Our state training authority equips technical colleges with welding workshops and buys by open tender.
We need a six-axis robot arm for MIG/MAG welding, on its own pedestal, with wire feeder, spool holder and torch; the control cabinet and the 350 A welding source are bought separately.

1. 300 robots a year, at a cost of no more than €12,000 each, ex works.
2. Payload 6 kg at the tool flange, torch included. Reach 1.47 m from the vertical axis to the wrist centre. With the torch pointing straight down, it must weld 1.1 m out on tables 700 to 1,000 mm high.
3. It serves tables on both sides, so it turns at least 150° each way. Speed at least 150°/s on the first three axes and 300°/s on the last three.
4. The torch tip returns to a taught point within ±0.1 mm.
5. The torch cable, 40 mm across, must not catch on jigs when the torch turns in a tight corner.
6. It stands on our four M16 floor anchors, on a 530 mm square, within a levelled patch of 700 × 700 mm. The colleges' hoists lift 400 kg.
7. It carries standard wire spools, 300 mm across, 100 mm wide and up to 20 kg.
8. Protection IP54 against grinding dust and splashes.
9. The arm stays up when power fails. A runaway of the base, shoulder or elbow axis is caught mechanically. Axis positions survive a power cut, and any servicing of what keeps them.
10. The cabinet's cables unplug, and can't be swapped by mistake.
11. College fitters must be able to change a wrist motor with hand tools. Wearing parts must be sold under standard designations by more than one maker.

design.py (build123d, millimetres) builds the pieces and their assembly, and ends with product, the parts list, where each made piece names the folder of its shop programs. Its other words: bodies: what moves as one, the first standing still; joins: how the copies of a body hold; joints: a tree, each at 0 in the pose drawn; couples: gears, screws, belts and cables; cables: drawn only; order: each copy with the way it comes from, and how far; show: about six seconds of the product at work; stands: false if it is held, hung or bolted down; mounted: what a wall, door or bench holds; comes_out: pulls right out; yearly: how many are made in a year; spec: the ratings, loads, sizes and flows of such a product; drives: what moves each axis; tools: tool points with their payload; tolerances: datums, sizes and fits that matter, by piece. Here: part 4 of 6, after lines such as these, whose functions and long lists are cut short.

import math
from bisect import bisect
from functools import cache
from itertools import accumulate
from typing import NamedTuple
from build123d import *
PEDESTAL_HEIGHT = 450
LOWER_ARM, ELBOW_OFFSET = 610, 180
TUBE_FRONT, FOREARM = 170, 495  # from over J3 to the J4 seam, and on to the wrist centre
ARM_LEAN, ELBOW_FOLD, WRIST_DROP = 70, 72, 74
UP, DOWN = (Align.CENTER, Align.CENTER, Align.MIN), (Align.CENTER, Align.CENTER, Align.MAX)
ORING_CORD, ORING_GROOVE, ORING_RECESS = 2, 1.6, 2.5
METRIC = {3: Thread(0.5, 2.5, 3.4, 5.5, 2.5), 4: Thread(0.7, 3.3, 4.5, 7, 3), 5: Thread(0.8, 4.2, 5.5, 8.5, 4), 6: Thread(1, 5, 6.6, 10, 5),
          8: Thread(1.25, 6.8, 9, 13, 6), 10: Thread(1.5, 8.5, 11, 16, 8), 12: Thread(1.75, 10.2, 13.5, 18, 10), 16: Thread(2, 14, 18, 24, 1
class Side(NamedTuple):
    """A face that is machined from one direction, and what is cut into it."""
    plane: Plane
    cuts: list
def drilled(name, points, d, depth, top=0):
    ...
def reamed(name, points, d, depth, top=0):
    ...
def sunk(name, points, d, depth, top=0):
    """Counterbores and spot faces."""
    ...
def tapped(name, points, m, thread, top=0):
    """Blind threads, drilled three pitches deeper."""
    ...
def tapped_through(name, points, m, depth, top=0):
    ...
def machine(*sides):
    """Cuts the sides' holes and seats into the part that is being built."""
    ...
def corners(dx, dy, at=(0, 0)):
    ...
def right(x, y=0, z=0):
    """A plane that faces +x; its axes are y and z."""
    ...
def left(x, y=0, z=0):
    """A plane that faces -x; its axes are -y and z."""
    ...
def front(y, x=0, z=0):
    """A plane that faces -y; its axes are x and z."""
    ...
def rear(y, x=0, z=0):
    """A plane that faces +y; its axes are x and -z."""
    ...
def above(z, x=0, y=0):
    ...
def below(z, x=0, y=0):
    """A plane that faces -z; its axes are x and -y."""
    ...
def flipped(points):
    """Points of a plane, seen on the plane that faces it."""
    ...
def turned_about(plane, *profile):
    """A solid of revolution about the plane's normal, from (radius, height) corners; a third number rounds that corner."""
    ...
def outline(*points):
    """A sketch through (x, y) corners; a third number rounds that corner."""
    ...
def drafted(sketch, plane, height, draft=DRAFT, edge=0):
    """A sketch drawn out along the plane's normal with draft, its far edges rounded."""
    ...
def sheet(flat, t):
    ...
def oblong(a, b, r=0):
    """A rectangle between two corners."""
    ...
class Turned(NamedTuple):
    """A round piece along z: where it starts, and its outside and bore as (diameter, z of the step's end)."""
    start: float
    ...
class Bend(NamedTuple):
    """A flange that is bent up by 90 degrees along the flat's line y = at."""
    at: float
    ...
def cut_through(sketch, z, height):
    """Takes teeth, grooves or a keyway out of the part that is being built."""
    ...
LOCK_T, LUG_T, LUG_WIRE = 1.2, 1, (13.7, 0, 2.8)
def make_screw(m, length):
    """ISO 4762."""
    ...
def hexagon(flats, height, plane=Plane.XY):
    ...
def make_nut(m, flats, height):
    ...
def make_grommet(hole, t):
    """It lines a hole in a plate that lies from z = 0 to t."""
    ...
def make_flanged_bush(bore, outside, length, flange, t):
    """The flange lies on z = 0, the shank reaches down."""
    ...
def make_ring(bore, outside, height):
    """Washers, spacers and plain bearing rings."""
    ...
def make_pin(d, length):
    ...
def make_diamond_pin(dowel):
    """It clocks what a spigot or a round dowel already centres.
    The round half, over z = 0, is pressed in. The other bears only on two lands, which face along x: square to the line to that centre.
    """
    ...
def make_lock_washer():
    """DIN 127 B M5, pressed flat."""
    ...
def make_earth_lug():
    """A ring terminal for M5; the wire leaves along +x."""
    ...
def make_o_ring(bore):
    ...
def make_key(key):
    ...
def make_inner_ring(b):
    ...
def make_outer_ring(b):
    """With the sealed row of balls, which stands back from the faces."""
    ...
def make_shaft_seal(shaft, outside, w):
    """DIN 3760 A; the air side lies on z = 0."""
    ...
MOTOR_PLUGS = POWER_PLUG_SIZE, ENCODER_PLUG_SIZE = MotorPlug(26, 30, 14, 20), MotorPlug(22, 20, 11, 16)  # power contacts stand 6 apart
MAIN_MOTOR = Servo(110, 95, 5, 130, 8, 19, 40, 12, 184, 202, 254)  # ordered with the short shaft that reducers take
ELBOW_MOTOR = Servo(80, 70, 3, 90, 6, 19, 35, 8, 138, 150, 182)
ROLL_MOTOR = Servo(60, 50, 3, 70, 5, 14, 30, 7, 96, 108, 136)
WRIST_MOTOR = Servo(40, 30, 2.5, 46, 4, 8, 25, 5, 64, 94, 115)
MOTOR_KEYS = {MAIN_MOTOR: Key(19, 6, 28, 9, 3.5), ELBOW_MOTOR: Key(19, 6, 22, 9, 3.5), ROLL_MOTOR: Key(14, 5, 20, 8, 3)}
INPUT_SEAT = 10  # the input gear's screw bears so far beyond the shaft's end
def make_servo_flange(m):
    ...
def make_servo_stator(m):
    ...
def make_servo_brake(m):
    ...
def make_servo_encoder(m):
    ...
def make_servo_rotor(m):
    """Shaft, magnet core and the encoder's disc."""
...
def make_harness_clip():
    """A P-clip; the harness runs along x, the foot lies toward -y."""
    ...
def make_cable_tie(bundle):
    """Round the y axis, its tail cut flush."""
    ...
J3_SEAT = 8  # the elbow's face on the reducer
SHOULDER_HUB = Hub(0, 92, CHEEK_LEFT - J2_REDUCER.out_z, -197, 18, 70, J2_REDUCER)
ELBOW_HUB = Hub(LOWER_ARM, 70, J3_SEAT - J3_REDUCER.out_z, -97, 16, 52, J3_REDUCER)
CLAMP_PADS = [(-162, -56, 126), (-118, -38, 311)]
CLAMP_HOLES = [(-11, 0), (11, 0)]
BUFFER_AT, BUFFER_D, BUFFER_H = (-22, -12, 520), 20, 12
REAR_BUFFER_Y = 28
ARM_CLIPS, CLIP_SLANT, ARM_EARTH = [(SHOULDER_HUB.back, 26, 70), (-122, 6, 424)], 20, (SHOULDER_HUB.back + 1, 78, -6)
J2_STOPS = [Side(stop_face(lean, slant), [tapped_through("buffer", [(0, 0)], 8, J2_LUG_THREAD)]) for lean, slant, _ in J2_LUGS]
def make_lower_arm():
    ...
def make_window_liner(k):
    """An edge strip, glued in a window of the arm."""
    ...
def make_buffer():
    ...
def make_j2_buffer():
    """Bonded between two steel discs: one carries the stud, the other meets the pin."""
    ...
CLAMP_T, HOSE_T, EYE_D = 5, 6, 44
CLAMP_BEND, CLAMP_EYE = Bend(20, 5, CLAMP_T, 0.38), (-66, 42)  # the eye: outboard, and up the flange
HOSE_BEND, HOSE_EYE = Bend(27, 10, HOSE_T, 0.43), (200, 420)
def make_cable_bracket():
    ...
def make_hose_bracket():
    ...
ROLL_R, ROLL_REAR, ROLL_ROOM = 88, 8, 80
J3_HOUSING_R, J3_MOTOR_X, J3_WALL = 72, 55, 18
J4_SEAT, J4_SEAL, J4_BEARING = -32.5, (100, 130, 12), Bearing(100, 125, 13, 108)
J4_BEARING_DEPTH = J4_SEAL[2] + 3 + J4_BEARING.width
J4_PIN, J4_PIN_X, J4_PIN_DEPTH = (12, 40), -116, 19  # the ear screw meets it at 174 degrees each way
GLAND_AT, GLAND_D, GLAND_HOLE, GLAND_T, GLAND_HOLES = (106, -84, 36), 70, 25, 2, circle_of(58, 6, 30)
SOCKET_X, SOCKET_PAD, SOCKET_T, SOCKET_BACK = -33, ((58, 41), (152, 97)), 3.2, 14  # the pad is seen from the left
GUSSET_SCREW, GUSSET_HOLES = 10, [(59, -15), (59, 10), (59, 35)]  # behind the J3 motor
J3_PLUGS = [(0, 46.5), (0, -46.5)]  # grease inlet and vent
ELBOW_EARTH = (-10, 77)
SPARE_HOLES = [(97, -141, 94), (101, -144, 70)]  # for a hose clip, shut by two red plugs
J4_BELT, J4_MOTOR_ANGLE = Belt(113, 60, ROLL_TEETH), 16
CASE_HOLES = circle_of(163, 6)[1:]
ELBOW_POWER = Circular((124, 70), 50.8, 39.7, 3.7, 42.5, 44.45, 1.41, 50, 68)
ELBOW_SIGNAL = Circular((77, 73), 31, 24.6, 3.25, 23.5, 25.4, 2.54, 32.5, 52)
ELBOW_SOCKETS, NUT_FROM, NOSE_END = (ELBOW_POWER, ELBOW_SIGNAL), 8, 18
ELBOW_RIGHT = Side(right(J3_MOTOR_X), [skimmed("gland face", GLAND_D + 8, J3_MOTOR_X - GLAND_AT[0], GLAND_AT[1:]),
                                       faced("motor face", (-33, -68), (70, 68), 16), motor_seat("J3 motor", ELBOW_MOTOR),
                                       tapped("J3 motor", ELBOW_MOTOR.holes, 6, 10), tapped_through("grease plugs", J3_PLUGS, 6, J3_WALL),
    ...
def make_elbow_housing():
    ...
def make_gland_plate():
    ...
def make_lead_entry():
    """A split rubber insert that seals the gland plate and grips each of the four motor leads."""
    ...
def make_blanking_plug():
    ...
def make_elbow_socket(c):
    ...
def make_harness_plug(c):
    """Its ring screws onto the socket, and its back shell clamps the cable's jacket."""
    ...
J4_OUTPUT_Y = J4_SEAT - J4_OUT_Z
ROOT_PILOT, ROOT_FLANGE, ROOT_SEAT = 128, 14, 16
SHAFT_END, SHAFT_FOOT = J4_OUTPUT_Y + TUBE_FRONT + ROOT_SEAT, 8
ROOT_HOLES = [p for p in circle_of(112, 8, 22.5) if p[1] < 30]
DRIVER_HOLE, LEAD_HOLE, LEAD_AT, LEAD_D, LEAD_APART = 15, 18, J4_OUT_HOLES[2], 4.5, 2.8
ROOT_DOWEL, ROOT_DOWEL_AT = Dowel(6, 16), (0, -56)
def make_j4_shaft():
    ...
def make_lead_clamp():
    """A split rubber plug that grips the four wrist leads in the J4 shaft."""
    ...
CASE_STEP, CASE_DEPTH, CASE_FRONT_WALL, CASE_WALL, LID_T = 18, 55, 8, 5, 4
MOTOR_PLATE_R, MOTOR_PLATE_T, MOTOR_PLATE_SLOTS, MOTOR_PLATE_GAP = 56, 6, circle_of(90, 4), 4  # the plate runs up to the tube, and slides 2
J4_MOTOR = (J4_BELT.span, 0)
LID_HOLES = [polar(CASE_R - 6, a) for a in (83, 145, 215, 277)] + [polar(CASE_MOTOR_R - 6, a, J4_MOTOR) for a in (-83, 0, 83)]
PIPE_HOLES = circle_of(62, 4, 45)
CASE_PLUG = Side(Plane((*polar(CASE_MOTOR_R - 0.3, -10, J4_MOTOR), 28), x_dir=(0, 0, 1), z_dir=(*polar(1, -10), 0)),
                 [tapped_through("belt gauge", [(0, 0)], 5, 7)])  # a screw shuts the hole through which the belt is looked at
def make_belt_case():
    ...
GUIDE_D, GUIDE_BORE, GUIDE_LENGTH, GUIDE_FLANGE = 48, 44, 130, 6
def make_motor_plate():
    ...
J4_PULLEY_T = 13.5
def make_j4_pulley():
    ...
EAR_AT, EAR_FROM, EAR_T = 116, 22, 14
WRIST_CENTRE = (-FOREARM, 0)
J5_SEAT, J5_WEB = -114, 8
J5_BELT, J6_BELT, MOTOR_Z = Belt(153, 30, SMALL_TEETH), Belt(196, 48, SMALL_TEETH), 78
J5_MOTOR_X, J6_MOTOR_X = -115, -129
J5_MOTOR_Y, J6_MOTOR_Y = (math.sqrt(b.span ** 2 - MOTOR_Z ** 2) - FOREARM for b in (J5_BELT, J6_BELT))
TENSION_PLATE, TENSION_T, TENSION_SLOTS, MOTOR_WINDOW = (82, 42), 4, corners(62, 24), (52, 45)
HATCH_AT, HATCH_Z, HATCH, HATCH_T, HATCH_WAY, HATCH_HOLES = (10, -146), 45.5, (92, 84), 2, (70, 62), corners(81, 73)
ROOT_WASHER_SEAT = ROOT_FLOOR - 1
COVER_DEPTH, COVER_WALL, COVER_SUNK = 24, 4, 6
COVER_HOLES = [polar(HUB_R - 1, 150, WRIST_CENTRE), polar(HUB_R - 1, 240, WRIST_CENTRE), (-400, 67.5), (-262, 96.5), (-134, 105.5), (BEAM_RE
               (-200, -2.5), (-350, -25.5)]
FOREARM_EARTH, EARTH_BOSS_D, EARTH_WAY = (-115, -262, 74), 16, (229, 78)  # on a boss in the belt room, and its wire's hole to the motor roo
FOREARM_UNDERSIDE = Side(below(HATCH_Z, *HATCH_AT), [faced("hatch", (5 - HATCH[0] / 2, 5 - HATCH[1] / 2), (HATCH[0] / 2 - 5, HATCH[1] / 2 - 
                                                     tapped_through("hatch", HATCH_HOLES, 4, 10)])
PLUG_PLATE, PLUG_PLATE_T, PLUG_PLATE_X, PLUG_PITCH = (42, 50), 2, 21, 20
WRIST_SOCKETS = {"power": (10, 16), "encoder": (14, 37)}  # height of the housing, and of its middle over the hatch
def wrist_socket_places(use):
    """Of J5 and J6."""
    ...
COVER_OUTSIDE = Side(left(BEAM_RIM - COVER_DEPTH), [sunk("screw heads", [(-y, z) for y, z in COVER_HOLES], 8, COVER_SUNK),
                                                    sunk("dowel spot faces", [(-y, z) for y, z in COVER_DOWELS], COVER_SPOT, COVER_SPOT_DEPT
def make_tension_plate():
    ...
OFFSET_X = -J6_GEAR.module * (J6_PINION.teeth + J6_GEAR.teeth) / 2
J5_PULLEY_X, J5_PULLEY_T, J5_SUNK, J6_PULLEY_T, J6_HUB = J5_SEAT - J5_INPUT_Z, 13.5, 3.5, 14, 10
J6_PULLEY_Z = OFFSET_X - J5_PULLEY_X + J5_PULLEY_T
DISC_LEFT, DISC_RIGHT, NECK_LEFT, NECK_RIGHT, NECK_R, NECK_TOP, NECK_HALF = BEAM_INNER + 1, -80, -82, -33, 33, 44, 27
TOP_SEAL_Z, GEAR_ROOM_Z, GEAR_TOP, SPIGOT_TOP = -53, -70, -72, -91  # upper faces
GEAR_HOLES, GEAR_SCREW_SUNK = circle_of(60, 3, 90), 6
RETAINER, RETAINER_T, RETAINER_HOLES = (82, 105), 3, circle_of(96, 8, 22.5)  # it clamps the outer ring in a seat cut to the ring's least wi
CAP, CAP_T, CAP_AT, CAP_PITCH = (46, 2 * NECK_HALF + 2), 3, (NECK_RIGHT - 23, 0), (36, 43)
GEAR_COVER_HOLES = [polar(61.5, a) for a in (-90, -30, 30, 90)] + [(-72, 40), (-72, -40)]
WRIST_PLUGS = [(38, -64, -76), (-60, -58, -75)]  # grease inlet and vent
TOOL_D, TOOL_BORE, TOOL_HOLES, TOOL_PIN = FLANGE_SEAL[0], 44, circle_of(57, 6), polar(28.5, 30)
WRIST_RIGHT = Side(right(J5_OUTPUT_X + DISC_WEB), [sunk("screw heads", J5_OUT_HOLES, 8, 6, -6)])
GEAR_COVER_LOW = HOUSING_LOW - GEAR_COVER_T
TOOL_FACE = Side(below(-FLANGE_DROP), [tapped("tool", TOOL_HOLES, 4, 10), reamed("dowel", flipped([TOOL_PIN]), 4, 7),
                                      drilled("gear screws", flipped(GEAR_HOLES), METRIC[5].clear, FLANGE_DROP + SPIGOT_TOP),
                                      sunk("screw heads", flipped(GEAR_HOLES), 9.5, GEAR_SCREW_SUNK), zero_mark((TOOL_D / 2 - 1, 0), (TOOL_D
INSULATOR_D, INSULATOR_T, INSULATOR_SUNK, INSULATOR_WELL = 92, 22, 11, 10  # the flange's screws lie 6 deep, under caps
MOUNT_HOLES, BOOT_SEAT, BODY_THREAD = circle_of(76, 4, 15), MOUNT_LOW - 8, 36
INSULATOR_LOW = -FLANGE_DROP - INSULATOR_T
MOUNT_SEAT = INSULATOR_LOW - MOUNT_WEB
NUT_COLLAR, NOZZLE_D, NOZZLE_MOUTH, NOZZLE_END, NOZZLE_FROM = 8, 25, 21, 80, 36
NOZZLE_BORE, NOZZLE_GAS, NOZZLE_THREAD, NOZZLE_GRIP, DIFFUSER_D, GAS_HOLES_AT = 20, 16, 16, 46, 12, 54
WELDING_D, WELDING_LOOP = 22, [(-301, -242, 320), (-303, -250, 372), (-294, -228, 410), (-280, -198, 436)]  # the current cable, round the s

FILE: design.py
def make_gas_nozzle():
    r = NOZZLE_D / 2
    return turned_about(Plane.XY, (NOZZLE_BORE / 2, NOZZLE_FROM), (r, NOZZLE_FROM), (r, 50), (r + 1, 51), (r + 1, 55), (r, 56), (r, 62),
                        (NOZZLE_MOUTH / 2, NOZZLE_END, 0.8), (NOZZLE_GAS / 2, NOZZLE_END), (NOZZLE_BORE / 2, 62))


# ---------------------------------------------------------------- Wire feeder and its shelf, in the elbow's frame
SHELF_T, SHELF_TOP, FEEDER_FOOT = 6, 56, 72
GUSSET_T = 15  # ahead of the shelf it alone holds the feeder sideways; MAG fillets of 4 on both sides, and across the shelf's nose
GUSSET_FACE = Side(above(GUSSET_T), [drilled("screws", GUSSET_HOLES, METRIC[GUSSET_SCREW].clear, GUSSET_T)])
FEEDER_LEFT, FEEDER_SPLIT, FEEDER_RIGHT, FEEDER_FRONT, FEEDER_REAR, FEEDER_LOW, FEEDER_TOP, FEEDER_CHAMFER = -35, 38, 177, 225, 540, 82, 283, 28
LID_LOW = 232
PAD_AT, PAD, PAD_CORNER = (95, 375), (170, 300), 4
SHELF_SLOTS, FEEDER_HOLES, SLOT_TRAVEL, FEEDER_SUNK = corners(140, 180, PAD_AT), corners(100, 260, PAD_AT), 50, 11
FEEDER_PAD_UNDERSIDE = Side(below(SHELF_TOP), [drilled("feeder screws", flipped(FEEDER_HOLES), METRIC[6].clear, FEEDER_FOOT - SHELF_TOP),
                                               sunk("screw heads", flipped(FEEDER_HOLES), 14, FEEDER_SUNK),
                                               tapped_through("shelf", flipped(SHELF_SLOTS), 6, FEEDER_FOOT - SHELF_TOP)])
FEEDER_SOCKET, FEEDER_SOCKET_LENGTH = (FEEDER_RIGHT - 16, 198), 26  # in its back, for the lead to the feed plate
FEEDER_SCREWS = [(244, 200), (244, 104), (520, 110), (520, 220), *[(y, z) for y in (300, 440) for z in (122, 140, 224, 240)]]


def shelf_flat():
    with BuildSketch() as sketch:
        add(outline((40, 84, 6), (85, 84, 6), (184, 215, 20), (184, 580, 10), (6, 580, 10), (6, 215, 20)))
        with Locations(*SHELF_SLOTS):
            SlotOverall(SLOT_TRAVEL + METRIC[6].clear, METRIC[6].clear, rotation=90, mode=Mode.SUBTRACT)
        with Locations((122, 375)):
            RectangleRounded(64, 220, 20, mode=Mode.SUBTRACT)
    return sketch.sketch


def make_feeder_shelf():
    return sheet(shelf_flat(), SHELF_T)


def gusset_flat():
    """y and z."""
    top = SHELF_TOP - SHELF_T
    return outline((44, -30, 4), (80, -30, 20), (190, 22, 60), (420, top - 12), (420, top), (44, top, 4))


def make_shelf_gusset():
    with BuildPart() as part:
        add(sheet(gusset_flat(), GUSSET_T))
        machine(GUSSET_FACE)
    return part.part


def make_feeder_insulator():
    with BuildPart() as part:
        with BuildSketch(above(SHELF_TOP)), Locations(PAD_AT):
            RectangleRounded(*PAD, PAD_CORNER)
        extrude(amount=FEEDER_FOOT - SHELF_TOP)
        machine(FEEDER_PAD_UNDERSIDE)
    return part.part


def feeder_section():
    """x and z."""
    return outline((FEEDER_SPLIT, FEEDER_LOW), (FEEDER_RIGHT, FEEDER_LOW), (FEEDER_RIGHT, FEEDER_TOP - FEEDER_CHAMFER, 4),
                   (FEEDER_RIGHT - FEEDER_CHAMFER, FEEDER_TOP, 4), (FEEDER_SPLIT, FEEDER_TOP))


def make_feeder_case():
    """Over the feed motor and its gas valve."""
    with BuildPart() as part:
        add(drafted(feeder_section(), front(FEEDER_REAR), FEEDER_REAR - FEEDER_FRONT - 2, 0))
        add(drafted(oblong((14, FEEDER_FRONT - 2), (FEEDER_RIGHT - 2, FEEDER_REAR - 10), 3), above(FEEDER_FOOT), FEEDER_LOW - FEEDER_FOOT, 0))
        with Locations(*[right(FEEDER_RIGHT, y, z) for y, z in FEEDER_SCREWS],
                       *[above(FEEDER_TOP, FEEDER_RIGHT - 42, y) for y in (FEEDER_FRONT + 16, FEEDER_REAR - 16)],
                       above(FEEDER_TOP, FEEDER_SPLIT + 30, FEEDER_REAR - 16)):
            Cone(4.5, 3, 2.5, align=UP)
        add(rear(FEEDER_REAR - 1, *FEEDER_SOCKET).location * make_round_plug(20, FEEDER_SOCKET_LENGTH + 1))
        machine(Side(below(FEEDER_FOOT), [tapped("feet", flipped(FEEDER_HOLES), 6, 12)]))
    return part.part


def make_feeder_front():
    return drafted(feeder_section(), front(FEEDER_FRONT + 2), 2, 0)


def make_feeder_lid():
    section = outline((FEEDER_LEFT, LID_LOW), (FEEDER_SPLIT, LID_LOW), (FEEDER_SPLIT, FEEDER_TOP), (FEEDER_LEFT + FEEDER_CHAMFER, FEEDER_TOP, 4),
                      (FEEDER_LEFT, FEEDER_TOP - FEEDER_CHAMFER, 4))
    return drafted(section, front(FEEDER_REAR), FEEDER_REAR - FEEDER_FRONT - 4, 0)


def make_feeder_drive():
    """The four-roll feed plate, with the torch socket in front and the wire inlet behind."""
    with BuildPart() as part:
        add(drafted(oblong((FEEDER_LEFT + 6, FEEDER_LOW), (FEEDER_SPLIT, LID_LOW), 3), front(FEEDER_REAR - 4), FEEDER_REAR - FEEDER_FRONT - 24, 0))
        add(rear(0, z=ELBOW_OFFSET).location * Turned(FEEDER_FRONT - 40, [(46, FEEDER_FRONT - 10), (54, FEEDER_FRONT + 21), (20, FEEDER_REAR + 24)],
                                                      edge=1).solid())
    return part.part


def make_feeder_hinge():
    with BuildPart() as part:
        with BuildSketch():
            RectangleRounded(44, 50, 5)
        extrude(amount=12)
        fillet(part.faces().sort_by(Axis.Z)[-1].edges(), 2)
        add(rear(0, z=12).location * Turned(-24, [(11, -9), (9, -8), (11, 8), (9, 9), (11, 24)]).solid())
    return part.part


# ---------------------------------------------------------------- Spool holder: z points outward from the bracket
SPOOL_T, SPOOL_AT, COUPLING_AT = 6, (280, 378), (316, 485)
SPOOL_BEND = Bend(550, 10, SPOOL_T, 0.43)
ISOLATOR = (16.2, 20, 2.9, 40, 2.5)  # two shoulder washers keep the live wire's coupling off the earthed bracket
STUD_LENGTH = SPOOL_T + 2 * ISOLATOR[4] + 11
COVER_R, COVER_W, COVER_T, COVER_DRAFT, COVER_HOLE = 163, 138, 2, 3, 16.5
NOTCH, NOTCH_FROM, NOTCH_CORNER, NOTCH_ANGLE = 150, 24, 10, 45
AXLE_D, AXLE_COLLAR, AXLE_TOP = 20, 8, 160
BRAKE_DISC, SPRING_WIRE, SPRING_D, SPRING_COILS, SPRING_FREE, SPRING_FITTED = 3, 2, 22, 3, 26, 15  # 75 N on the hub
BRAKE_FLOOR = AXLE_TOP - SPRING_FITTED - BRAKE_DISC
SPOOL_FLANGE, HUB_THREAD, HUB_PITCH, KNOB_FROM, KNOB_D, KNOB_TO, DRIVE_PIN = 16, 48, 2, 148, 74, 176, 44.5
SPOOL_W, HUB_BARREL, HUB_RELIEF = 100, 108, 5  # a 300 spool to EN ISO 544; the knob runs down the thread and clamps it to the flange
SPOOL_PIN = (8, 20)  # free in the EN ISO 544 spool's driving hole of 10
SPOOL_AXLE = Turned(-SPOOL_T - 22, [(16, -4), (13, COVER_T), (60, AXLE_COLLAR), (AXLE_D - 0.2, BRAKE_FLOOR - 2), (16.8, AXLE_TOP)], edge=0.8)
AXLE_END = Side(above(AXLE_TOP), [tapped("brake screw", [(0, 0)], 10, 20)])
SPOOL_HUB = Turned(AXLE_COLLAR, [(116, SPOOL_FLANGE), (50, HUB_BARREL), (45, HUB_BARREL + HUB_RELIEF), (HUB_THREAD, KNOB_TO - 4)],
                   [(AXLE_D, BRAKE_FLOOR), (34, KNOB_TO - 4)], 0.8)
HUB_PIN = Side(above(SPOOL_FLANGE), [reamed("drive pin", [(0, -DRIVE_PIN)], SPOOL_PIN[0], SPOOL_FLANGE - AXLE_COLLAR)])
GRIPS, GRIP_D, GRIP_DEPTH = 7, 20, 5
SPOOL_KNOB = Turned(KNOB_FROM, [(62, KNOB_FROM + 8), (KNOB_D, KNOB_TO)], [(HUB_THREAD, KNOB_TO)], 1.5)


def spool_bracket_flat():
    """y and z of the turret."""
    end, eye = (SPOOL_BEND.flat(x - PAD_X) for x in (COUPLING_AT[0] + 42, COUPLING_AT[0]))
    y0, y1 = COUPLING_AT[1] - 42, COUPLING_AT[1] + 42
    with BuildSketch() as sketch:
        add(outline((-56, 204, 6), (140, 204, 20), (y1, 484, 20), (y1, end - 22, 6), (y1 - 22, end, 6), (y0 + 22, end, 6), (y0, end - 22, 6), (y0, 536, 3),
                    (420, 533, 20), (82, 294, 20), (-56, 294, 6)))
        with Locations(*BRACKET_HOLES):
            Circle(METRIC[8].clear / 2, mode=Mode.SUBTRACT)
        with Locations(SPOOL_AT):
            Circle(COVER_HOLE / 2, mode=Mode.SUBTRACT)
        with Locations((COUPLING_AT[1], eye)):
            Circle(ISOLATOR[1] / 2 + 0.15, mode=Mode.SUBTRACT)
    return sketch.sketch


def make_spool_bracket():
    return SPOOL_BEND.folded(spool_bracket_flat())


def cover_cup(inset=0, depth=COVER_W):
    slope = math.tan(math.radians(COVER_DRAFT))
    return turned_about(Plane.XY, (0, inset), (COVER_R - slope * COVER_W - inset, inset, 10 - inset), (COVER_R - inset + slope * (depth - COVER_W), depth),
                        (0, depth))


def make_spool_cover():
    """The wire leaves through the notch on +x."""
    with BuildPart() as part:
        add(cover_cup())
        add(cover_cup(COVER_T), mode=Mode.SUBTRACT)
        add(drafted(oblong((-NOTCH / 2, NOTCH_FROM), (NOTCH / 2, COVER_W + 20), NOTCH_CORNER), right(COVER_R / 2), COVER_R, 0), mode=Mode.SUBTRACT)
        Cylinder(COVER_HOLE / 2, 4 * COVER_T, mode=Mode.SUBTRACT)
    return part.part


def make_spool_axle():
    with BuildPart() as part:
        add(SPOOL_AXLE.solid())
        machine(AXLE_END)
    return part.part


def make_spool_hub():
    with BuildPart() as part:
        add(SPOOL_HUB.solid())
        machine(HUB_PIN)
    return part.part


def make_brake_spring():
    return make_ring(SPRING_D - 2 * SPRING_WIRE, SPRING_D, SPRING_FITTED)


def knob_grips():
    with BuildSketch() as sketch:
        with PolarLocations((KNOB_D + GRIP_D) / 2 - GRIP_DEPTH, GRIPS):
            Circle(GRIP_D / 2)
    return sketch.sketch


def make_spool_knob():
    with BuildPart() as part:
        add(SPOOL_KNOB.solid())
        cut_through(knob_grips(), KNOB_FROM + 8, KNOB_TO - KNOB_FROM)
    return part.part


def make_coupling():
    """The wire conduit's quick coupling, on its bulkhead stud."""
    with BuildPart() as part:
        add(Turned(-STUD_LENGTH, [(16, 0), (36, 4), (24, 52), (20, 57), (27, 64)], [(5, 64)], 0.8).solid())
        add(hexagon(28, 12, above(4)))
        add(hexagon(24, 22, above(24)))
        Cylinder(2.5, 200, mode=Mode.SUBTRACT)
    return part.part


def make_coupling_sleeve():
    return Turned(64, [(24, 74), (27, 88), (25, 92), (28, 114)], [(5, 114)], 0.8).solid()


# ---------------------------------------------------------------- Where everything stands
def on(frame, plane):
    return frame * plane.location


FOOT_AT = Pos(0, 0, PEDESTAL_HEIGHT)
SHOULDER_AT = FOOT_AT * Pos(0, *J2_CENTRE)
ARM_AT = SHOULDER_AT * Rot(-ARM_LEAN, 0, 0)
ELBOW_AT = ARM_AT * Pos(0, 0, LOWER_ARM) * Rot(ELBOW_FOLD, 0, 0)
FORE_AT = ELBOW_AT * Pos(0, -TUBE_FRONT, ELBOW_OFFSET)
WRIST_AT = FORE_AT * Pos(0, *WRIST_CENTRE) * Rot(WRIST_DROP - 90, 0, 0)
FLANGE_AT = WRIST_AT
FLIP = Rot(180, 0, 0)

PLATE_AT = on(FOOT_AT, rear(BOX_REAR, z=BOX_MID))
POWER_AT, SIGNAL_AT = (PLATE_AT * Pos(*h.at, CONNECTOR_T) for h in (POWER, SIGNAL))
TUBE_BUSHES_AT = [on(FOOT_AT, below(DECK_UNDER - TUBE_FLANGE_T)), FOOT_AT * Pos(0, 0, TUBE_TOP)]
FITTINGS_AT = [on(FOOT_AT, below(DECK_UNDER, *J1_REDUCER.outlet_at)), on(FOOT_AT, right(OUTLET_X + OUTLET_WALL, z=OUTLET_Z))]
JUNCTION_BOX_AT = FOOT_AT * Pos(*JUNCTION_AT, J1_MOTOR_Z)
INSIDE_AT = PLATE_AT * Rot(180, 0, 0)
EARTHS_AT = [INSIDE_AT * Pos(*flipped([EARTH_AT])[0]), FOOT_AT * Pos(*TURRET_EARTH, J1_MOTOR_Z) * Rot(0, 0, 180), on(ELBOW_AT, left(J3_SEAT, *ELBOW_EARTH)),
             on(FORE_AT, left(*FOREARM_EARTH)) * Rot(0, 0, 180), on(ARM_AT, left(*ARM_EARTH)) * Rot(0, 0, 90)]
BASE_EARTH_AT = on(FOOT_AT, rear(BASE_EARTH[1], *BASE_EARTH[::2]))
LUGS_AT = [EARTHS_AT[0], BASE_EARTH_AT * Rot(0, 0, 180), *EARTHS_AT[1:], BASE_EARTH_AT * Pos(0, 0, LUG_T) * Rot(0, 0, 90)]
LOCKS_AT = [place * Pos(0, 0, LUG_T) for place in (LUGS_AT[0], *LUGS_AT[2:])]
BATTERY_LID_AT = PLATE_AT * Pos(*BOARD_AT, CONNECTOR_T)
BATTERY_AT = BATTERY_LID_AT * FLIP
PAN_AT = on(FOOT_AT, below(PAN_Z))
J1_AT = on(FOOT_AT, below(J1_SEAT))
CENTRE_GEAR_AT = FOOT_AT * Pos(0, 0, J1_SEAT + SLEEVE_FACE) * Rot(0, 0, J1_MOTOR_ANGLE)
J1_MOTOR_AT = on(FOOT_AT, below(J1_MOTOR_Z, *J1_MOTOR)) * Rot(0, 0, -J1_MOTOR_ANGLE)
J1_ROTOR_AT = J1_MOTOR_AT * Rot(0, 0, 180 / J1_PINION.teeth)
HOSE_AT = FOOT_AT * Pos(HOSE_HOLES[0][0], 0, J1_MOTOR_Z) * Rot(0, 0, 90)
HARNESS_CLIPS_AT = [FOOT_AT * Pos(*CLIP_AT, J1_MOTOR_Z + CLIP_SPACER),
                    *[on(ARM_AT, left(*at)) * Rot(0, 0, slant - 90) for at, slant in zip(ARM_CLIPS, (CLIP_SLANT, 0))]]
TIE_AT = on(FOOT_AT, Plane(WELDING_LOOP[2], z_dir=Vector(WELDING_LOOP[3]) - Vector(WELDING_LOOP[1]))) * Rot(90, 0, 0)
J2_AT, J2_OUT_AT = on(SHOULDER_AT, left(CHEEK_LEFT)), on(ARM_AT, left(CHEEK_LEFT))
J2_MOTOR_AT = on(SHOULDER_AT, left(J2_MOTOR_X)) * Rot(0, 0, -90)
MAIN_MOTORS_AT = [J1_MOTOR_AT, J2_MOTOR_AT]
CLAMPS_AT = [on(ARM_AT, rear(y - CLAMP_T, x, z)) for x, y, z in CLAMP_PADS]
BUFFERS_AT = [on(ARM_AT, front(BUFFER_AT[1], *BUFFER_AT[::2])), on(ARM_AT, rear(REAR_BUFFER_Y, *BUFFER_AT[::2]))]
J3_AT, J3_OUT_AT, J3_MOTOR_AT = on(ELBOW_AT, left(J3_SEAT)), on(ARM_AT, left(J3_SEAT, z=LOWER_ARM)), on(ELBOW_AT, left(J3_MOTOR_X))
GLAND_PLATE_AT = on(ELBOW_AT, right(*GLAND_AT))
ELBOW_POWER_AT, ELBOW_SIGNAL_AT = (on(ELBOW_AT, left(SOCKET_X)) * Pos(*c.at) for c in ELBOW_SOCKETS)
J4_AT, J4_SHAFT_AT, MOUTH_AT = on(ELBOW_AT, front(J4_SEAT, z=ELBOW_OFFSET)), on(ELBOW_AT, front(J4_OUTPUT_Y, z=ELBOW_OFFSET)), on(FORE_AT, front(0))
CASE_AT = on(ELBOW_AT, rear(ROLL_REAR, z=ELBOW_OFFSET)) * Rot(0, 0, J4_MOTOR_ANGLE)
J4_PULLEY_AT = CASE_AT * Pos(0, 0, J4_SEAT + J4_INPUT_Z - ROLL_REAR)
MOTOR_PLATE_AT = CASE_AT * Pos(*J4_MOTOR, -MOTOR_PLATE_T)
J4_MOTOR_AT, J4_ROTOR_AT = MOTOR_PLATE_AT * Rot(0, 0, 90), MOTOR_PLATE_AT * Rot(0, 0, J4_BELT.lag())
J5_AT, J5_OUT_AT = on(FORE_AT, right(J5_SEAT, *WRIST_CENTRE)), on(WRIST_AT, right(J5_SEAT))
J5_SLANT, J6_SLANT = (180 - math.degrees(math.asin(MOTOR_Z / b.span)) for b in (J5_BELT, J6_BELT))
WRIST_MOTORS_AT = [on(FORE_AT, left(x, y, MOTOR_Z)) for x, y in ((J5_MOTOR_X, J5_MOTOR_Y), (J6_MOTOR_X, J6_MOTOR_Y))]
J5_MOTOR_AT, J6_MOTOR_AT = WRIST_MOTORS_AT[0] * Rot(0, 0, 180), WRIST_MOTORS_AT[1]  # their leads leave toward each other, over the hatch
POWER_PLUGS_AT, ENCODER_PLUGS_AT = ([on(place, m.sockets[k]) for place, m in ((J3_MOTOR_AT, ELBOW_MOTOR), (J4_MOTOR_AT, ROLL_MOTOR))] for k in (0, 1))
MOTOR_HATCH_AT = on(FORE_AT, FOREARM_UNDERSIDE.plane)
PLUG_PLATE_AT = on(FORE_AT, front(HATCH_AT[1], PLUG_PLATE_X, HATCH_Z))
WRIST_SOCKETS_AT = {use: [PLUG_PLATE_AT * Pos(*at) for at in wrist_socket_places(use)] for use in WRIST_SOCKETS}
J5_PULLEY_AT = on(FORE_AT, left(J5_PULLEY_X, *WRIST_CENTRE)) * Rot(0, 0, J5_SLANT)
J6_SHAFT_AT = on(WRIST_AT, left(OFFSET_X)) * Rot(0, 0, 180 / BEVEL_PINION)
J6_TURN = 90 - WRIST_DROP + 180 / BEVEL_PINION - J6_SLANT
J5_ROTOR_AT, J6_ROTOR_AT = WRIST_MOTORS_AT[0] * Rot(0, 0, J5_SLANT + J5_BELT.lag()), WRIST_MOTORS_AT[1] * Rot(0, 0, J6_SLANT + J6_BELT.lag(J6_TURN))
J5_BELT_AT, J6_BELT_AT = (on(FORE_AT, left(x - SMALL_PLANE, *WRIST_CENTRE)) * Rot(0, 0, slant) for x, slant in ((J5_MOTOR_X, J5_SLANT), (J6_MOTOR_X, J6_SLANT)))
OFFSET_AT = WRIST_AT * Pos(OFFSET_X, 0, 0) * Rot(0, 0, 90)
HOLDER_AT = on(FOOT_AT, right(PAD_X + SPOOL_T, *SPOOL_AT))
ISOLATORS_AT = [on(FOOT_AT, above(SPOOL_BEND.outside, *COUPLING_AT)), on(FOOT_AT, below(SPOOL_BEND.outside - SPOOL_T, *COUPLING_AT))]
CONDUIT_AT = ISOLATORS_AT[0] * Pos(0, 0, ISOLATOR[4])
ENCODER_PLUG = right(0.43 * MAIN_MOTOR.frame, z=-(MAIN_MOTOR.brake + MAIN_MOTOR.length) / 2)
POWER_PLUG = front(-MAIN_MOTOR.frame / 2, z=30 - MAIN_MOTOR.stator)
J1_POWER_AT, J2_POWER_AT = on(J1_MOTOR_AT, POWER_PLUG) * Rot(0, 0, 90), on(J2_MOTOR_AT, POWER_PLUG)
WASHERS = {3: (3.2, 9, 0.8), 4: (4.3, 12, 1), 5: (5.3, 20, 1.2), 6: (6.4, 25, 3), 10: (10.5, 30, 2.5)}  # on the ends of shafts
PLAIN_WASHERS = {4: (4.3, 9, 0.8), 6: (6.4, 12, 1.6), 8: (8.4, 16, 1.6), 10: (10.5, 20, 2), 16: (17, 30, 3)}
PLUG_SEALS, SEAL_T = {5: (5.7, 9), 6: (6.7, 11)}, 1


class Screws(NamedTuple):
    m: int
    length: int
    body: str
    places: list

    def copies(self):
        return [place * make_screw(self.m, self.length) for place in self.places]

    def under_heads(self, bore, outside, t):
        return [place * Pos(0, 0, -t) * make_ring(bore, outside, t) for place in self.places]


def pattern(frames, points, lift=0):
    return [frame * Pos(x, y, lift) for frame in (frames if isinstance(frames, list) else [frames]) for x, y in points]


def motor_screws(frames, motor):
    return [place * FLIP for place in pattern(frames, motor.holes, -motor.flange)]


CENTRE = [(0, 0)]

# The root screws are drawn up to 18 kN on their washers, and the screws of the torch insulator to 2.5 kN
SCREWS = {
    "Foot bolt": Screws(16, 65, "base", pattern(on(FOOT_AT, below(-PLATE_T)), FOOT_BOLTS)),
    "Stop block screw": Screws(12, 40, "base", pattern(FOOT_AT * Pos(0, STOP_Y, STOP_PAD), STOP_HOLES, STOP_T)),
    "J1 outlet plug": Screws(6, 10, "base", pattern(on(FOOT_AT, BASE_LEFT.plane), CENTRE, SEAL_T)),
    "J1 carrier screw": Screws(12, 40, "base", pattern(on(FOOT_AT, below(DECK_UNDER)), J1_REDUCER.out_holes)),
    "Centre tube screw": Screws(5, 14, "base", pattern(on(FOOT_AT, below(DECK_UNDER)), TUBE_HOLES, TUBE_FLANGE_T)),
    "Connector plate screw": Screws(5, 10, "base", pattern(PLATE_AT, PLATE_HOLES, CONNECTOR_T)),
    "Socket screw": Screws(4, 8, "base", pattern(POWER_AT * FLIP, POWER.holes, CONNECTOR_T) + pattern(SIGNAL_AT * FLIP, SIGNAL.holes, CONNECTOR_T)),
    "Board screw": Screws(3, 10, "base", pattern(BATTERY_AT, BOARD_HOLES, SPACER + BOARD_T)),
    "Battery lid screw": Screws(4, 8, "base", pattern(BATTERY_LID_AT, BATTERY_LID_HOLES, CONNECTOR_T)),
    "Bottom cover screw": Screws(4, 10, "base", pattern(PAN_AT, PAN_HOLES, PAN_T)),
    "Base earth screw": Screws(5, 12, "base", pattern(LOCKS_AT[5], CENTRE, LOCK_T)),
    "Earth screw": Screws(5, 14, "base", pattern(PLATE_AT, [EARTH_AT], CONNECTOR_T)),
    "Turret earth screw": Screws(5, 10, "turret", pattern(LOCKS_AT[1], CENTRE, LOCK_T)),
    "Elbow earth screw": Screws(5, 10, "elbow", pattern(LOCKS_AT[2], CENTRE, LOCK_T)),
    "Forearm earth screw": Screws(5, 10, "forearm", pattern(LOCKS_AT[3], CENTRE, LOCK_T)),
    "Arm earth screw": Screws(5, 10, "lower arm", pattern(LOCKS_AT[4], CENTRE, LOCK_T)),
    "J1 case screw": Screws(8, 30, "turret", pattern(J1_AT, J1_REDUCER.holes, J1_REDUCER.flange_t)),
    "Stop screw": Screws(16, 25, "turret", pattern(on(FOOT_AT, below(BOWL_LOW + 1, y=LUG_Y)), CENTRE)),
    "Centre gear screw": Screws(5, 20, "J1 sleeve", pattern(CENTRE_GEAR_AT, SLEEVE_HOLES, GEAR_FACE - GEAR_SUNK)),
    "Pinion screw": Screws(6, 16, "J1 rotor", pattern(J1_ROTOR_AT, CENTRE, PINION_END + WASHERS[6][2])),
    "J2 input screw": Screws(6, 20, "J2 rotor", pattern(J2_MOTOR_AT, CENTRE, MAIN_MOTOR.shaft_l + INPUT_SEAT)),
    "J3 input screw": Screws(6, 20, "J3 rotor", pattern(J3_MOTOR_AT, CENTRE, ELBOW_MOTOR.shaft_l + INPUT_SEAT)),
    "J1 motor screw": Screws(8, 22, "turret", motor_screws(J1_MOTOR_AT, MAIN_MOTOR)),
    "J1 grease plug": Screws(6, 10, "turret", pattern(FOOT_AT, J1_PLUGS, J1_MOTOR_Z + SEAL_T)),
    "Junction box screw": Screws(5, 14, "turret", pattern(JUNCTION_BOX_AT, JUNCTION_HOLES, JUNCTION_FLOOR)),
    "Harness clip screw": Screws(6, 30, "turret", pattern(HARNESS_CLIPS_AT[0], [(0, -CLIP_REACH)], 2 * CLIP_T)),
    "Hose bracket screw": Screws(6, 16, "turret", pattern(FOOT_AT, HOSE_HOLES, J1_MOTOR_Z + HOSE_T)),
    "J2 case screw": Screws(8, 35, "turret", pattern(J2_AT, J2_REDUCER.holes, J2_REDUCER.flange_t)),
    "J2 motor screw": Screws(8, 22, "turret", motor_screws(J2_MOTOR_AT, MAIN_MOTOR)),
    "J2 grease plug": Screws(6, 10, "turret", pattern(on(FOOT_AT, TURRET_RIGHT.plane), J2_PLUGS, SEAL_T)),
    "Spool bracket screw": Screws(8, 20, "turret", pattern(on(FOOT_AT, TURRET_PAD.plane), BRACKET_HOLES, SPOOL_T)),
    "Brake screw": Screws(10, 20, "turret", pattern(HOLDER_AT, CENTRE, AXLE_TOP + WASHERS[10][2])),
    "J2 carrier screw": Screws(10, 35, "lower arm", pattern(on(ARM_AT, SHOULDER_HUB.outer_side().plane), J2_REDUCER.out_holes, PLAIN_WASHERS[10][2])),
    "J3 carrier screw": Screws(8, 30, "lower arm", pattern(on(ARM_AT, ELBOW_HUB.outer_side().plane), J3_REDUCER.out_holes, PLAIN_WASHERS[8][2])),
    "Hub outlet plug": Screws(6, 10, "lower arm", pattern([on(ARM_AT, hub.outer_side().plane) for hub in (SHOULDER_HUB, ELBOW_HUB)], CENTRE, SEAL_T)),
    "Arm clip screw": Screws(6, 12, "lower arm", pattern(HARNESS_CLIPS_AT[1:], [(0, -CLIP_REACH)], 2 * CLIP_T)),
    "Cable bracket screw": Screws(6, 12, "lower arm", pattern([place * FLIP for place in CLAMPS_AT], CLAMP_HOLES)),
    "J3 case screw": Screws(5, 30, "elbow", pattern(J3_AT, J3_REDUCER.holes, J3_REDUCER.flange_t)),
    "J3 motor screw": Screws(6, 16, "elbow", motor_screws(J3_MOTOR_AT, ELBOW_MOTOR)),
    "J3 grease plug": Screws(6, 10, "elbow", pattern(on(ELBOW_AT, ELBOW_RIGHT.plane), J3_PLUGS, SEAL_T)),
    "Gland plate screw": Screws(4, 8, "elbow", pattern(GLAND_PLATE_AT, GLAND_HOLES, GLAND_T)),
    "Elbow socket screw": Screws(3, 10, "elbow", pattern(ELBOW_POWER_AT, ELBOW_POWER.holes, SOCKET_T) + pattern(ELBOW_SIGNAL_AT, ELBOW_SIGNAL.holes, SOCKET_T)),
    "Power plug screw": Screws(3, POWER_PLUG_SIZE.screw, "elbow", pattern(POWER_PLUGS_AT, POWER_PLUG_SIZE.holes, POWER_PLUG_SIZE.height)),
    "Encoder plug screw": Screws(3, ENCODER_PLUG_SIZE.screw, "elbow", pattern(ENCODER_PLUGS_AT, ENCODER_PLUG_SIZE.holes, ENCODER_PLUG_SIZE.height)),
    "J4 housing screw": Screws(5, 20, "elbow", pattern(J4_AT * FLIP, J4_FLANGE_HOLES, J4_FLANGE_T)),
    "Belt case screw": Screws(5, 35, "elbow", pattern(CASE_AT, CASE_HOLES, CASE_STEP + CASE_WALL - 1)),
    "J4 motor screw": Screws(5, 12, "elbow", motor_screws(J4_MOTOR_AT, ROLL_MOTOR)),
    "Belt case plug": Screws(5, 6, "elbow", [on(CASE_AT, CASE_PLUG.plane)]),
    "Motor plate screw": Screws(5, 14, "elbow", pattern(MOTOR_PLATE_AT * FLIP, MOTOR_PLATE_SLOTS)),
    "Belt lid screw": Screws(4, 10, "elbow", pattern(CASE_AT, LID_HOLES, CASE_DEPTH + LID_T)),
    "Guide pipe screw": Screws(4, 10, "elbow", pattern(CASE_AT, PIPE_HOLES, CASE_DEPTH + LID_T + GUIDE_FLANGE)),
    "Gusset screw": Screws(GUSSET_SCREW, 30, "elbow", pattern(on(ELBOW_AT, ELBOW_RIGHT.plane), GUSSET_HOLES, GUSSET_T)),
    "Feeder screw": Screws(6, 16, "elbow", pattern(on(ELBOW_AT, below(SHELF_TOP)), flipped(FEEDER_HOLES), PLAIN_WASHERS[6][2] - FEEDER_SUNK)),
    "Shelf screw": Screws(6, 20, "elbow", pattern(on(ELBOW_AT, below(SHELF_TOP)), flipped(SHELF_SLOTS), SHELF_T + PLAIN_WASHERS[6][2])),
    "J4 pulley screw": Screws(4, 20, "J4 input", pattern(J4_PULLEY_AT, J4_INPUT_HOLES, J4_PULLEY_T)),
    "J4 rotor screw": Screws(5, 12, "J4 rotor", pattern(J4_ROTOR_AT, CENTRE, ROLL_HUB_END + WASHERS[5][2])),
    "J4 shaft screw": Screws(5, 16, "forearm", pattern(J4_SHAFT_AT, J4_OUT_HOLES, SHAFT_FOOT)),
    "Root screw": Screws(8, 25, "forearm", pattern(MOUTH_AT, ROOT_HOLES, ROOT_WASHER_SEAT + PLAIN_WASHERS[8][2])),
    "Ear screw": Screws(8, 12, "forearm", pattern(on(FORE_AT, rear(-EAR_FROM, EAR_AT)), CENTRE)),
    "J5 housing screw": Screws(4, 16, "forearm", pattern(J5_AT * FLIP, J5_BODY_HOLES, J5_WEB)),
    "J5 motor screw": Screws(4, 10, "forearm", motor_screws(WRIST_MOTORS_AT[0], WRIST_MOTOR)),
    "J6 motor screw": Screws(4, 10, "forearm", motor_screws(WRIST_MOTORS_AT[1], WRIST_MOTOR)),
    "Tension screw": Screws(4, 10, "forearm", pattern(WRIST_MOTORS_AT, TENSION_SLOTS, TENSION_T)),
    "Hatch screw": Screws(4, 8, "forearm", pattern(MOTOR_HATCH_AT, HATCH_HOLES, HATCH_T)),
    "Side cover screw": Screws(4, 25, "forearm", pattern(on(FORE_AT, COVER_OUTSIDE.plane), [(-y, z) for y, z in COVER_HOLES], -COVER_SUNK)),
    "J5 pulley screw": Screws(3, 16, "J5 input", pattern(J5_PULLEY_AT, J5_INPUT_HOLES, J5_PULLEY_T - J5_SUNK)),
    "J6 pulley screw": Screws(4, 10, "J6 shaft", pattern(J6_SHAFT_AT, CENTRE, J6_PULLEY_Z + J6_HUB + WASHERS[4][2])),
    "Bevel wheel screw": Screws(3, 8, "offset shaft", pattern(OFFSET_AT, CENTRE, WASHERS[3][2] - WHEEL_FRONT)),
    "J5 output screw": Screws(4, 12, "wrist", pattern(on(WRIST_AT, WRIST_RIGHT.plane), J5_OUT_HOLES)),
    "Wrist cap screw": Screws(3, 8, "wrist", pattern(WRIST_AT, corners(*CAP_PITCH, CAP_AT), NECK_TOP + CAP_T)),
    "Gear cover screw": Screws(4, 16, "wrist", pattern(on(WRIST_AT, below(GEAR_COVER_LOW)), GEAR_COVER_HOLES, -4.5)),
    "Wrist grease plug": Screws(5, 8, "wrist", [on(WRIST_AT, front(y - SEAL_T, x, z)) for x, y, z in WRIST_PLUGS]),
    "Retainer screw": Screws(3, 10, "wrist", pattern(WRIST_AT, RETAINER_HOLES, SPIGOT_TOP + RETAINER_T)),
    "Flange gear screw": Screws(5, 25, "flange", pattern(on(FLANGE_AT, TOOL_FACE.plane), flipped(GEAR_HOLES), -GEAR_SCREW_SUNK)),
    "Insulator screw": Screws(4, 20, "flange", pattern(on(FLANGE_AT, below(INSULATOR_LOW)), TOOL_HOLES, PLAIN_WASHERS[4][2] - INSULATOR_SUNK)),
    "Mount screw": Screws(4, 16, "flange", pattern(on(FLANGE_AT, below(MOUNT_SEAT)), flipped(MOUNT_HOLES))),
}

if __name__ == "__main__":
    main_flange, main_stator, main_brake, main_encoder, main_rotor = (f(MAIN_MOTOR)
                                                                      for f in (make_servo_flange, make_servo_stator, make_servo_brake, make_servo_encoder,
                                                                                make_servo_rotor))
    cable_bracket, tension_plate, hinge, buffer, fitting = make_cable_bracket(), make_tension_plate(), make_feeder_hinge(), make_buffer(), make_grease_fitting()
    assembly = Compound(children=[
        Location() * make_floor_plate(),  # Floor plate-1
        Pos(0, 0, PLATE_T) * make_pedestal_pipe(),  # Pedestal pipe-1
        FOOT_AT * Pos(0, 0, -PLATE_T) * make_top_plate(),  # Top plate-1
        *[place * FOOT_DOWEL.pin() for place in pattern(FOOT_AT, FOOT_PINS)],  # Foot dowel
        FOOT_AT * make_base(),  # Base-1
        *[place * fitting for place in FITTINGS_AT],  # Grease fitting
        *[place * make_ring(*PLAIN_WASHERS[16]) for place in pattern(FOOT_AT, FOOT_BOLTS, WASHER_SEAT)],  # Foot washer
        *[place * make_nut(16, 24, 14.8) for place in pattern(FOOT_AT, FOOT_BOLTS, WASHER_SEAT + 3)],  # Foot nut
        FOOT_AT * Pos(0, STOP_Y, STOP_PAD) * make_stop_block(),  # Stop block-1
        FOOT_AT * Pos(0, 0, DECK_UNDER) * make_centre_tube(),  # Centre tube-1
        FOOT_AT * Pos(0, 0, DECK_UNDER + TUBE_RING_Z) * make_o_ring(TUBE_RING),  # Centre tube O-ring-1
        *[place * make_flanged_bush(*TUBE_BUSH) for place in TUBE_BUSHES_AT],  # Tube bush
        on(FOOT_AT, front(BULKHEAD_FROM + BULKHEAD_T, z=BULKHEAD_Z)) * make_trunk_clamp(),  # Trunk clamp-1
        PAN_AT * make_bottom_cover(),  # Bottom cover-1
        PLATE_AT * make_connector_plate(),  # Connector plate-1
        POWER_AT * make_socket(POWER),  # Base socket-1
        POWER_AT * make_hood(POWER),  # Cable hood-1
        SIGNAL_AT * make_socket(SIGNAL),  # Signal socket-1
        SIGNAL_AT * make_hood(SIGNAL),  # Signal hood-1
        BATTERY_LID_AT * make_battery_lid(),  # Battery lid-1
        *[place * make_ring(3.2, 6, SPACER) for place in pattern(BATTERY_AT, BOARD_HOLES)],  # Board spacer
        BATTERY_AT * Pos(0, 0, SPACER) * make_battery_board(),  # Battery board-1
        *[place * make_earth_lug() for place in LUGS_AT],  # Earth lug
        *[place * make_lock_washer() for place in LOCKS_AT],  # Earth lock washer
        LOCKS_AT[0] * Pos(0, 0, LOCK_T) * make_nut(5, 8, 4.7),  # Earth nut-1
        # J1
        J1_AT * make_cycloid_carrier(J1_REDUCER),  # J1 reducer carrier-1
        J1_AT * make_cycloid_case(J1_REDUCER),  # J1 reducer case-1
        J1_AT * Pos(*J1_REDUCER.dowel_at, J1_REDUCER.out_z) * make_diamond_pin(J1_REDUCER.dowel),  # J1 dowel-1
        J1_AT * make_j1_sleeve(),  # J1 reducer sleeve-1
        J1_AT * Pos(0, 0, -ORING_RECESS / 2) * make_o_ring(J1_REDUCER.body),  # J1 O-ring-1
        CENTRE_GEAR_AT * make_centre_gear(),  # Centre gear-1
        FOOT_AT * make_turret(),  # Turret-1
        on(FOOT_AT, below(J1_MOTOR_Z - 3)) * make_shaft_seal(TUBE_D, 62, 8),  # Centre tube seal-1
        *[place * main_flange for place in MAIN_MOTORS_AT],  # Main motor flange
        *[place * main_stator for place in MAIN_MOTORS_AT],  # Main motor stator
        *[place * main_brake for place in MAIN_MOTORS_AT],  # Main motor brake
        *[place * main_encoder for place in MAIN_MOTORS_AT],  # Main motor encoder
        *[place * main_rotor for place in (J1_ROTOR_AT, J2_MOTOR_AT)],  # Main motor rotor
        *[place * make_key(MOTOR_KEYS[MAIN_MOTOR]) for place in (J1_ROTOR_AT, J2_MOTOR_AT)],  # Main motor key
        *[place * make_elbow_plug(28, 46) for place in (J1_POWER_AT, J2_POWER_AT)],  # Main power plug
        on(J1_MOTOR_AT, ENCODER_PLUG) * make_round_plug(21, 62),  # J1 encoder plug-1
        on(J2_MOTOR_AT, ENCODER_PLUG) * Rot(0, 0, 180) * make_elbow_plug(21, 50),  # J2 encoder plug-1
        *[place * make_o_ring(MAIN_MOTOR.o_ring) for place in pattern(MAIN_MOTORS_AT, CENTRE, MAIN_MOTOR.spigot_h + ORING_GROOVE / 2)],  # Main motor O-ring
        J1_ROTOR_AT * make_j1_pinion(),  # J1 pinion-1
        J1_ROTOR_AT * Pos(0, 0, PINION_END) * make_ring(*WASHERS[6]),  # Pinion washer-1
        JUNCTION_BOX_AT * make_junction_box(),  # Junction box-1
        *[place * make_harness_clip() for place in HARNESS_CLIPS_AT],  # Harness clip
        HARNESS_CLIPS_AT[0] * Pos(0, -CLIP_REACH, -CLIP_SPACER) * make_ring(6.4, 16, CLIP_SPACER),  # Clip spacer-1
        FOOT_AT * make_turret_liner(),  # Turret liner-1
        TIE_AT * make_cable_tie(WELDING_D - 2),  # Cable tie-1
        HOSE_AT * make_hose_bracket(),  # Hose bracket-1
        on(HOSE_AT, front(HOSE_BEND.outside, HOSE_EYE[0], HOSE_EYE[1] - J1_MOTOR_Z)) * make_grommet(EYE_D, HOSE_T),  # Hose grommet-1
        # J2
        J2_AT * make_cycloid_case(J2_REDUCER),  # J2 reducer case-1
        J2_OUT_AT * make_cycloid_carrier(J2_REDUCER),  # J2 reducer carrier-1
        J2_MOTOR_AT * make_input_gear(J2_REDUCER, MAIN_MOTOR, 116),  # J2 reducer input gear-1
        J2_AT * Pos(0, 0, -ORING_RECESS / 2) * make_o_ring(J2_REDUCER.body),  # J2 O-ring-1
        J2_OUT_AT * Pos(*J2_REDUCER.dowel_at, J2_REDUCER.out_z) * make_diamond_pin(J2_REDUCER.dowel),  # J2 dowel-1
        on(SHOULDER_AT, left(CHEEK_LEFT + J2_PIN_DEPTH, *J2_PIN_AT)) * make_pin(*J2_PIN),  # J2 stop pin-1
        ARM_AT * make_lower_arm(),  # Lower arm-1
        ARM_AT * make_window_liner(0),  # Lower window liner-1

        ARM_AT * make_window_liner(1),  # Upper window liner-1
        *[place * buffer for place in BUFFERS_AT],  # Buffer
        *[on(ARM_AT, stop.plane) * make_j2_buffer() for stop in J2_STOPS],  # J2 buffer
        *[place * cable_bracket for place in CLAMPS_AT],  # Cable bracket
        *[on(place, front(CLAMP_BEND.outside, *CLAMP_EYE)) * make_grommet(EYE_D, CLAMP_T) for place in CLAMPS_AT],  # Bracket grommet
        *SCREWS["J2 carrier screw"].under_heads(*PLAIN_WASHERS[10]),  # J2 carrier washer
        *SCREWS["J3 carrier screw"].under_heads(*PLAIN_WASHERS[8]),  # J3 carrier washer
        # J3
        J3_OUT_AT * make_cycloid_carrier(J3_REDUCER),  # J3 reducer carrier-1
        J3_OUT_AT * Pos(*J3_REDUCER.dowel_at, J3_REDUCER.out_z) * make_diamond_pin(J3_REDUCER.dowel),  # J3 dowel-1
        J3_AT * make_cycloid_case(J3_REDUCER),  # J3 reducer case-1
        J3_MOTOR_AT * make_input_gear(J3_REDUCER, ELBOW_MOTOR, 83),  # J3 reducer input gear-1
        J3_AT * Pos(0, 0, -ORING_RECESS / 2) * make_o_ring(J3_REDUCER.body),  # J3 O-ring-1
        ELBOW_AT * make_elbow_housing(),  # Elbow housing-1
        J3_MOTOR_AT * make_servo_flange(ELBOW_MOTOR),  # J3 motor flange-1
        J3_MOTOR_AT * make_servo_stator(ELBOW_MOTOR),  # J3 motor stator-1
        J3_MOTOR_AT * make_servo_brake(ELBOW_MOTOR),  # J3 motor brake-1
        J3_MOTOR_AT * make_servo_encoder(ELBOW_MOTOR),  # J3 motor encoder-1
        J3_MOTOR_AT * make_servo_rotor(ELBOW_MOTOR),  # J3 motor rotor-1
        J3_MOTOR_AT * make_key(MOTOR_KEYS[ELBOW_MOTOR]),  # J3 motor key-1
        J3_MOTOR_AT * Pos(0, 0, ELBOW_MOTOR.spigot_h + ORING_GROOVE / 2) * make_o_ring(ELBOW_MOTOR.o_ring),  # J3 motor O-ring-1
        *[place * make_motor_plug(POWER_PLUG_SIZE) for place in POWER_PLUGS_AT],  # Motor power plug
        *[place * make_motor_plug(ENCODER_PLUG_SIZE) for place in ENCODER_PLUGS_AT],  # Motor encoder plug
        GLAND_PLATE_AT * make_gland_plate(),  # Gland plate-1
        GLAND_PLATE_AT * make_lead_entry(),  # Grommet-1
        *[on(ELBOW_AT, right(*at)) * make_blanking_plug() for at in SPARE_HOLES],  # Blanking plug
        ELBOW_POWER_AT * make_elbow_socket(ELBOW_POWER),  # Elbow connector-1
        ELBOW_POWER_AT * make_harness_plug(ELBOW_POWER),  # Harness power plug-1
        ELBOW_SIGNAL_AT * make_elbow_socket(ELBOW_SIGNAL),  # Elbow signal connector-1
        ELBOW_SIGNAL_AT * make_harness_plug(ELBOW_SIGNAL),  # Harness signal plug-1
        # J4
        J4_AT * make_j4_housing(),  # J4 gear housing-1
        J4_AT * make_j4_output(),  # J4 gear output-1
        J4_AT * Rot(0, 0, -J4_MOTOR_ANGLE) * make_j4_wave_generator(),  # J4 wave generator-1
        J4_SHAFT_AT * make_j4_shaft(),  # J4 shaft-1
        MOUTH_AT * Pos(*ROOT_DOWEL_AT, ROOT_SEAT) * Rot(180, 0, 0) * make_diamond_pin(ROOT_DOWEL),  # Root dowel-1
        MOUTH_AT * Pos(J4_PIN_X, 0, -J4_PIN_DEPTH) * make_pin(*J4_PIN),  # J4 stop pin-1
        MOUTH_AT * Pos(*LEAD_AT, -10) * make_lead_clamp(),  # Lead clamp-1
        MOUTH_AT * Pos(0, 0, -J4_BEARING_DEPTH) * make_outer_ring(J4_BEARING),  # J4 bearing outer ring-1
        MOUTH_AT * Pos(0, 0, -J4_BEARING_DEPTH) * make_inner_ring(J4_BEARING),  # J4 bearing inner ring-1
        MOUTH_AT * Pos(0, 0, -1) * FLIP * make_shaft_seal(*J4_SEAL),  # J4 seal-1
        CASE_AT * make_belt_case(),  # Belt case-1
        J4_PULLEY_AT * make_j4_pulley(),  # J4 pulley-1
        MOTOR_PLATE_AT * make_motor_plate(),  # Motor plate-1
        J4_MOTOR_AT * make_servo_flange(ROLL_MOTOR),  # J4 motor flange-1
        J4_MOTOR_AT * make_servo_stator(ROLL_MOTOR),  # J4 motor stator-1
        J4_MOTOR_AT * make_servo_brake(ROLL_MOTOR),  # J4 motor brake-1
        J4_MOTOR_AT * make_servo_encoder(ROLL_MOTOR),  # J4 motor encoder-1
        J4_ROTOR_AT * make_servo_rotor(ROLL_MOTOR),  # J4 motor rotor-1
        J4_ROTOR_AT * make_key(MOTOR_KEYS[ROLL_MOTOR]),  # J4 motor key-1
        J4_ROTOR_AT * make_roll_pulley(),  # J4 motor pulley-1
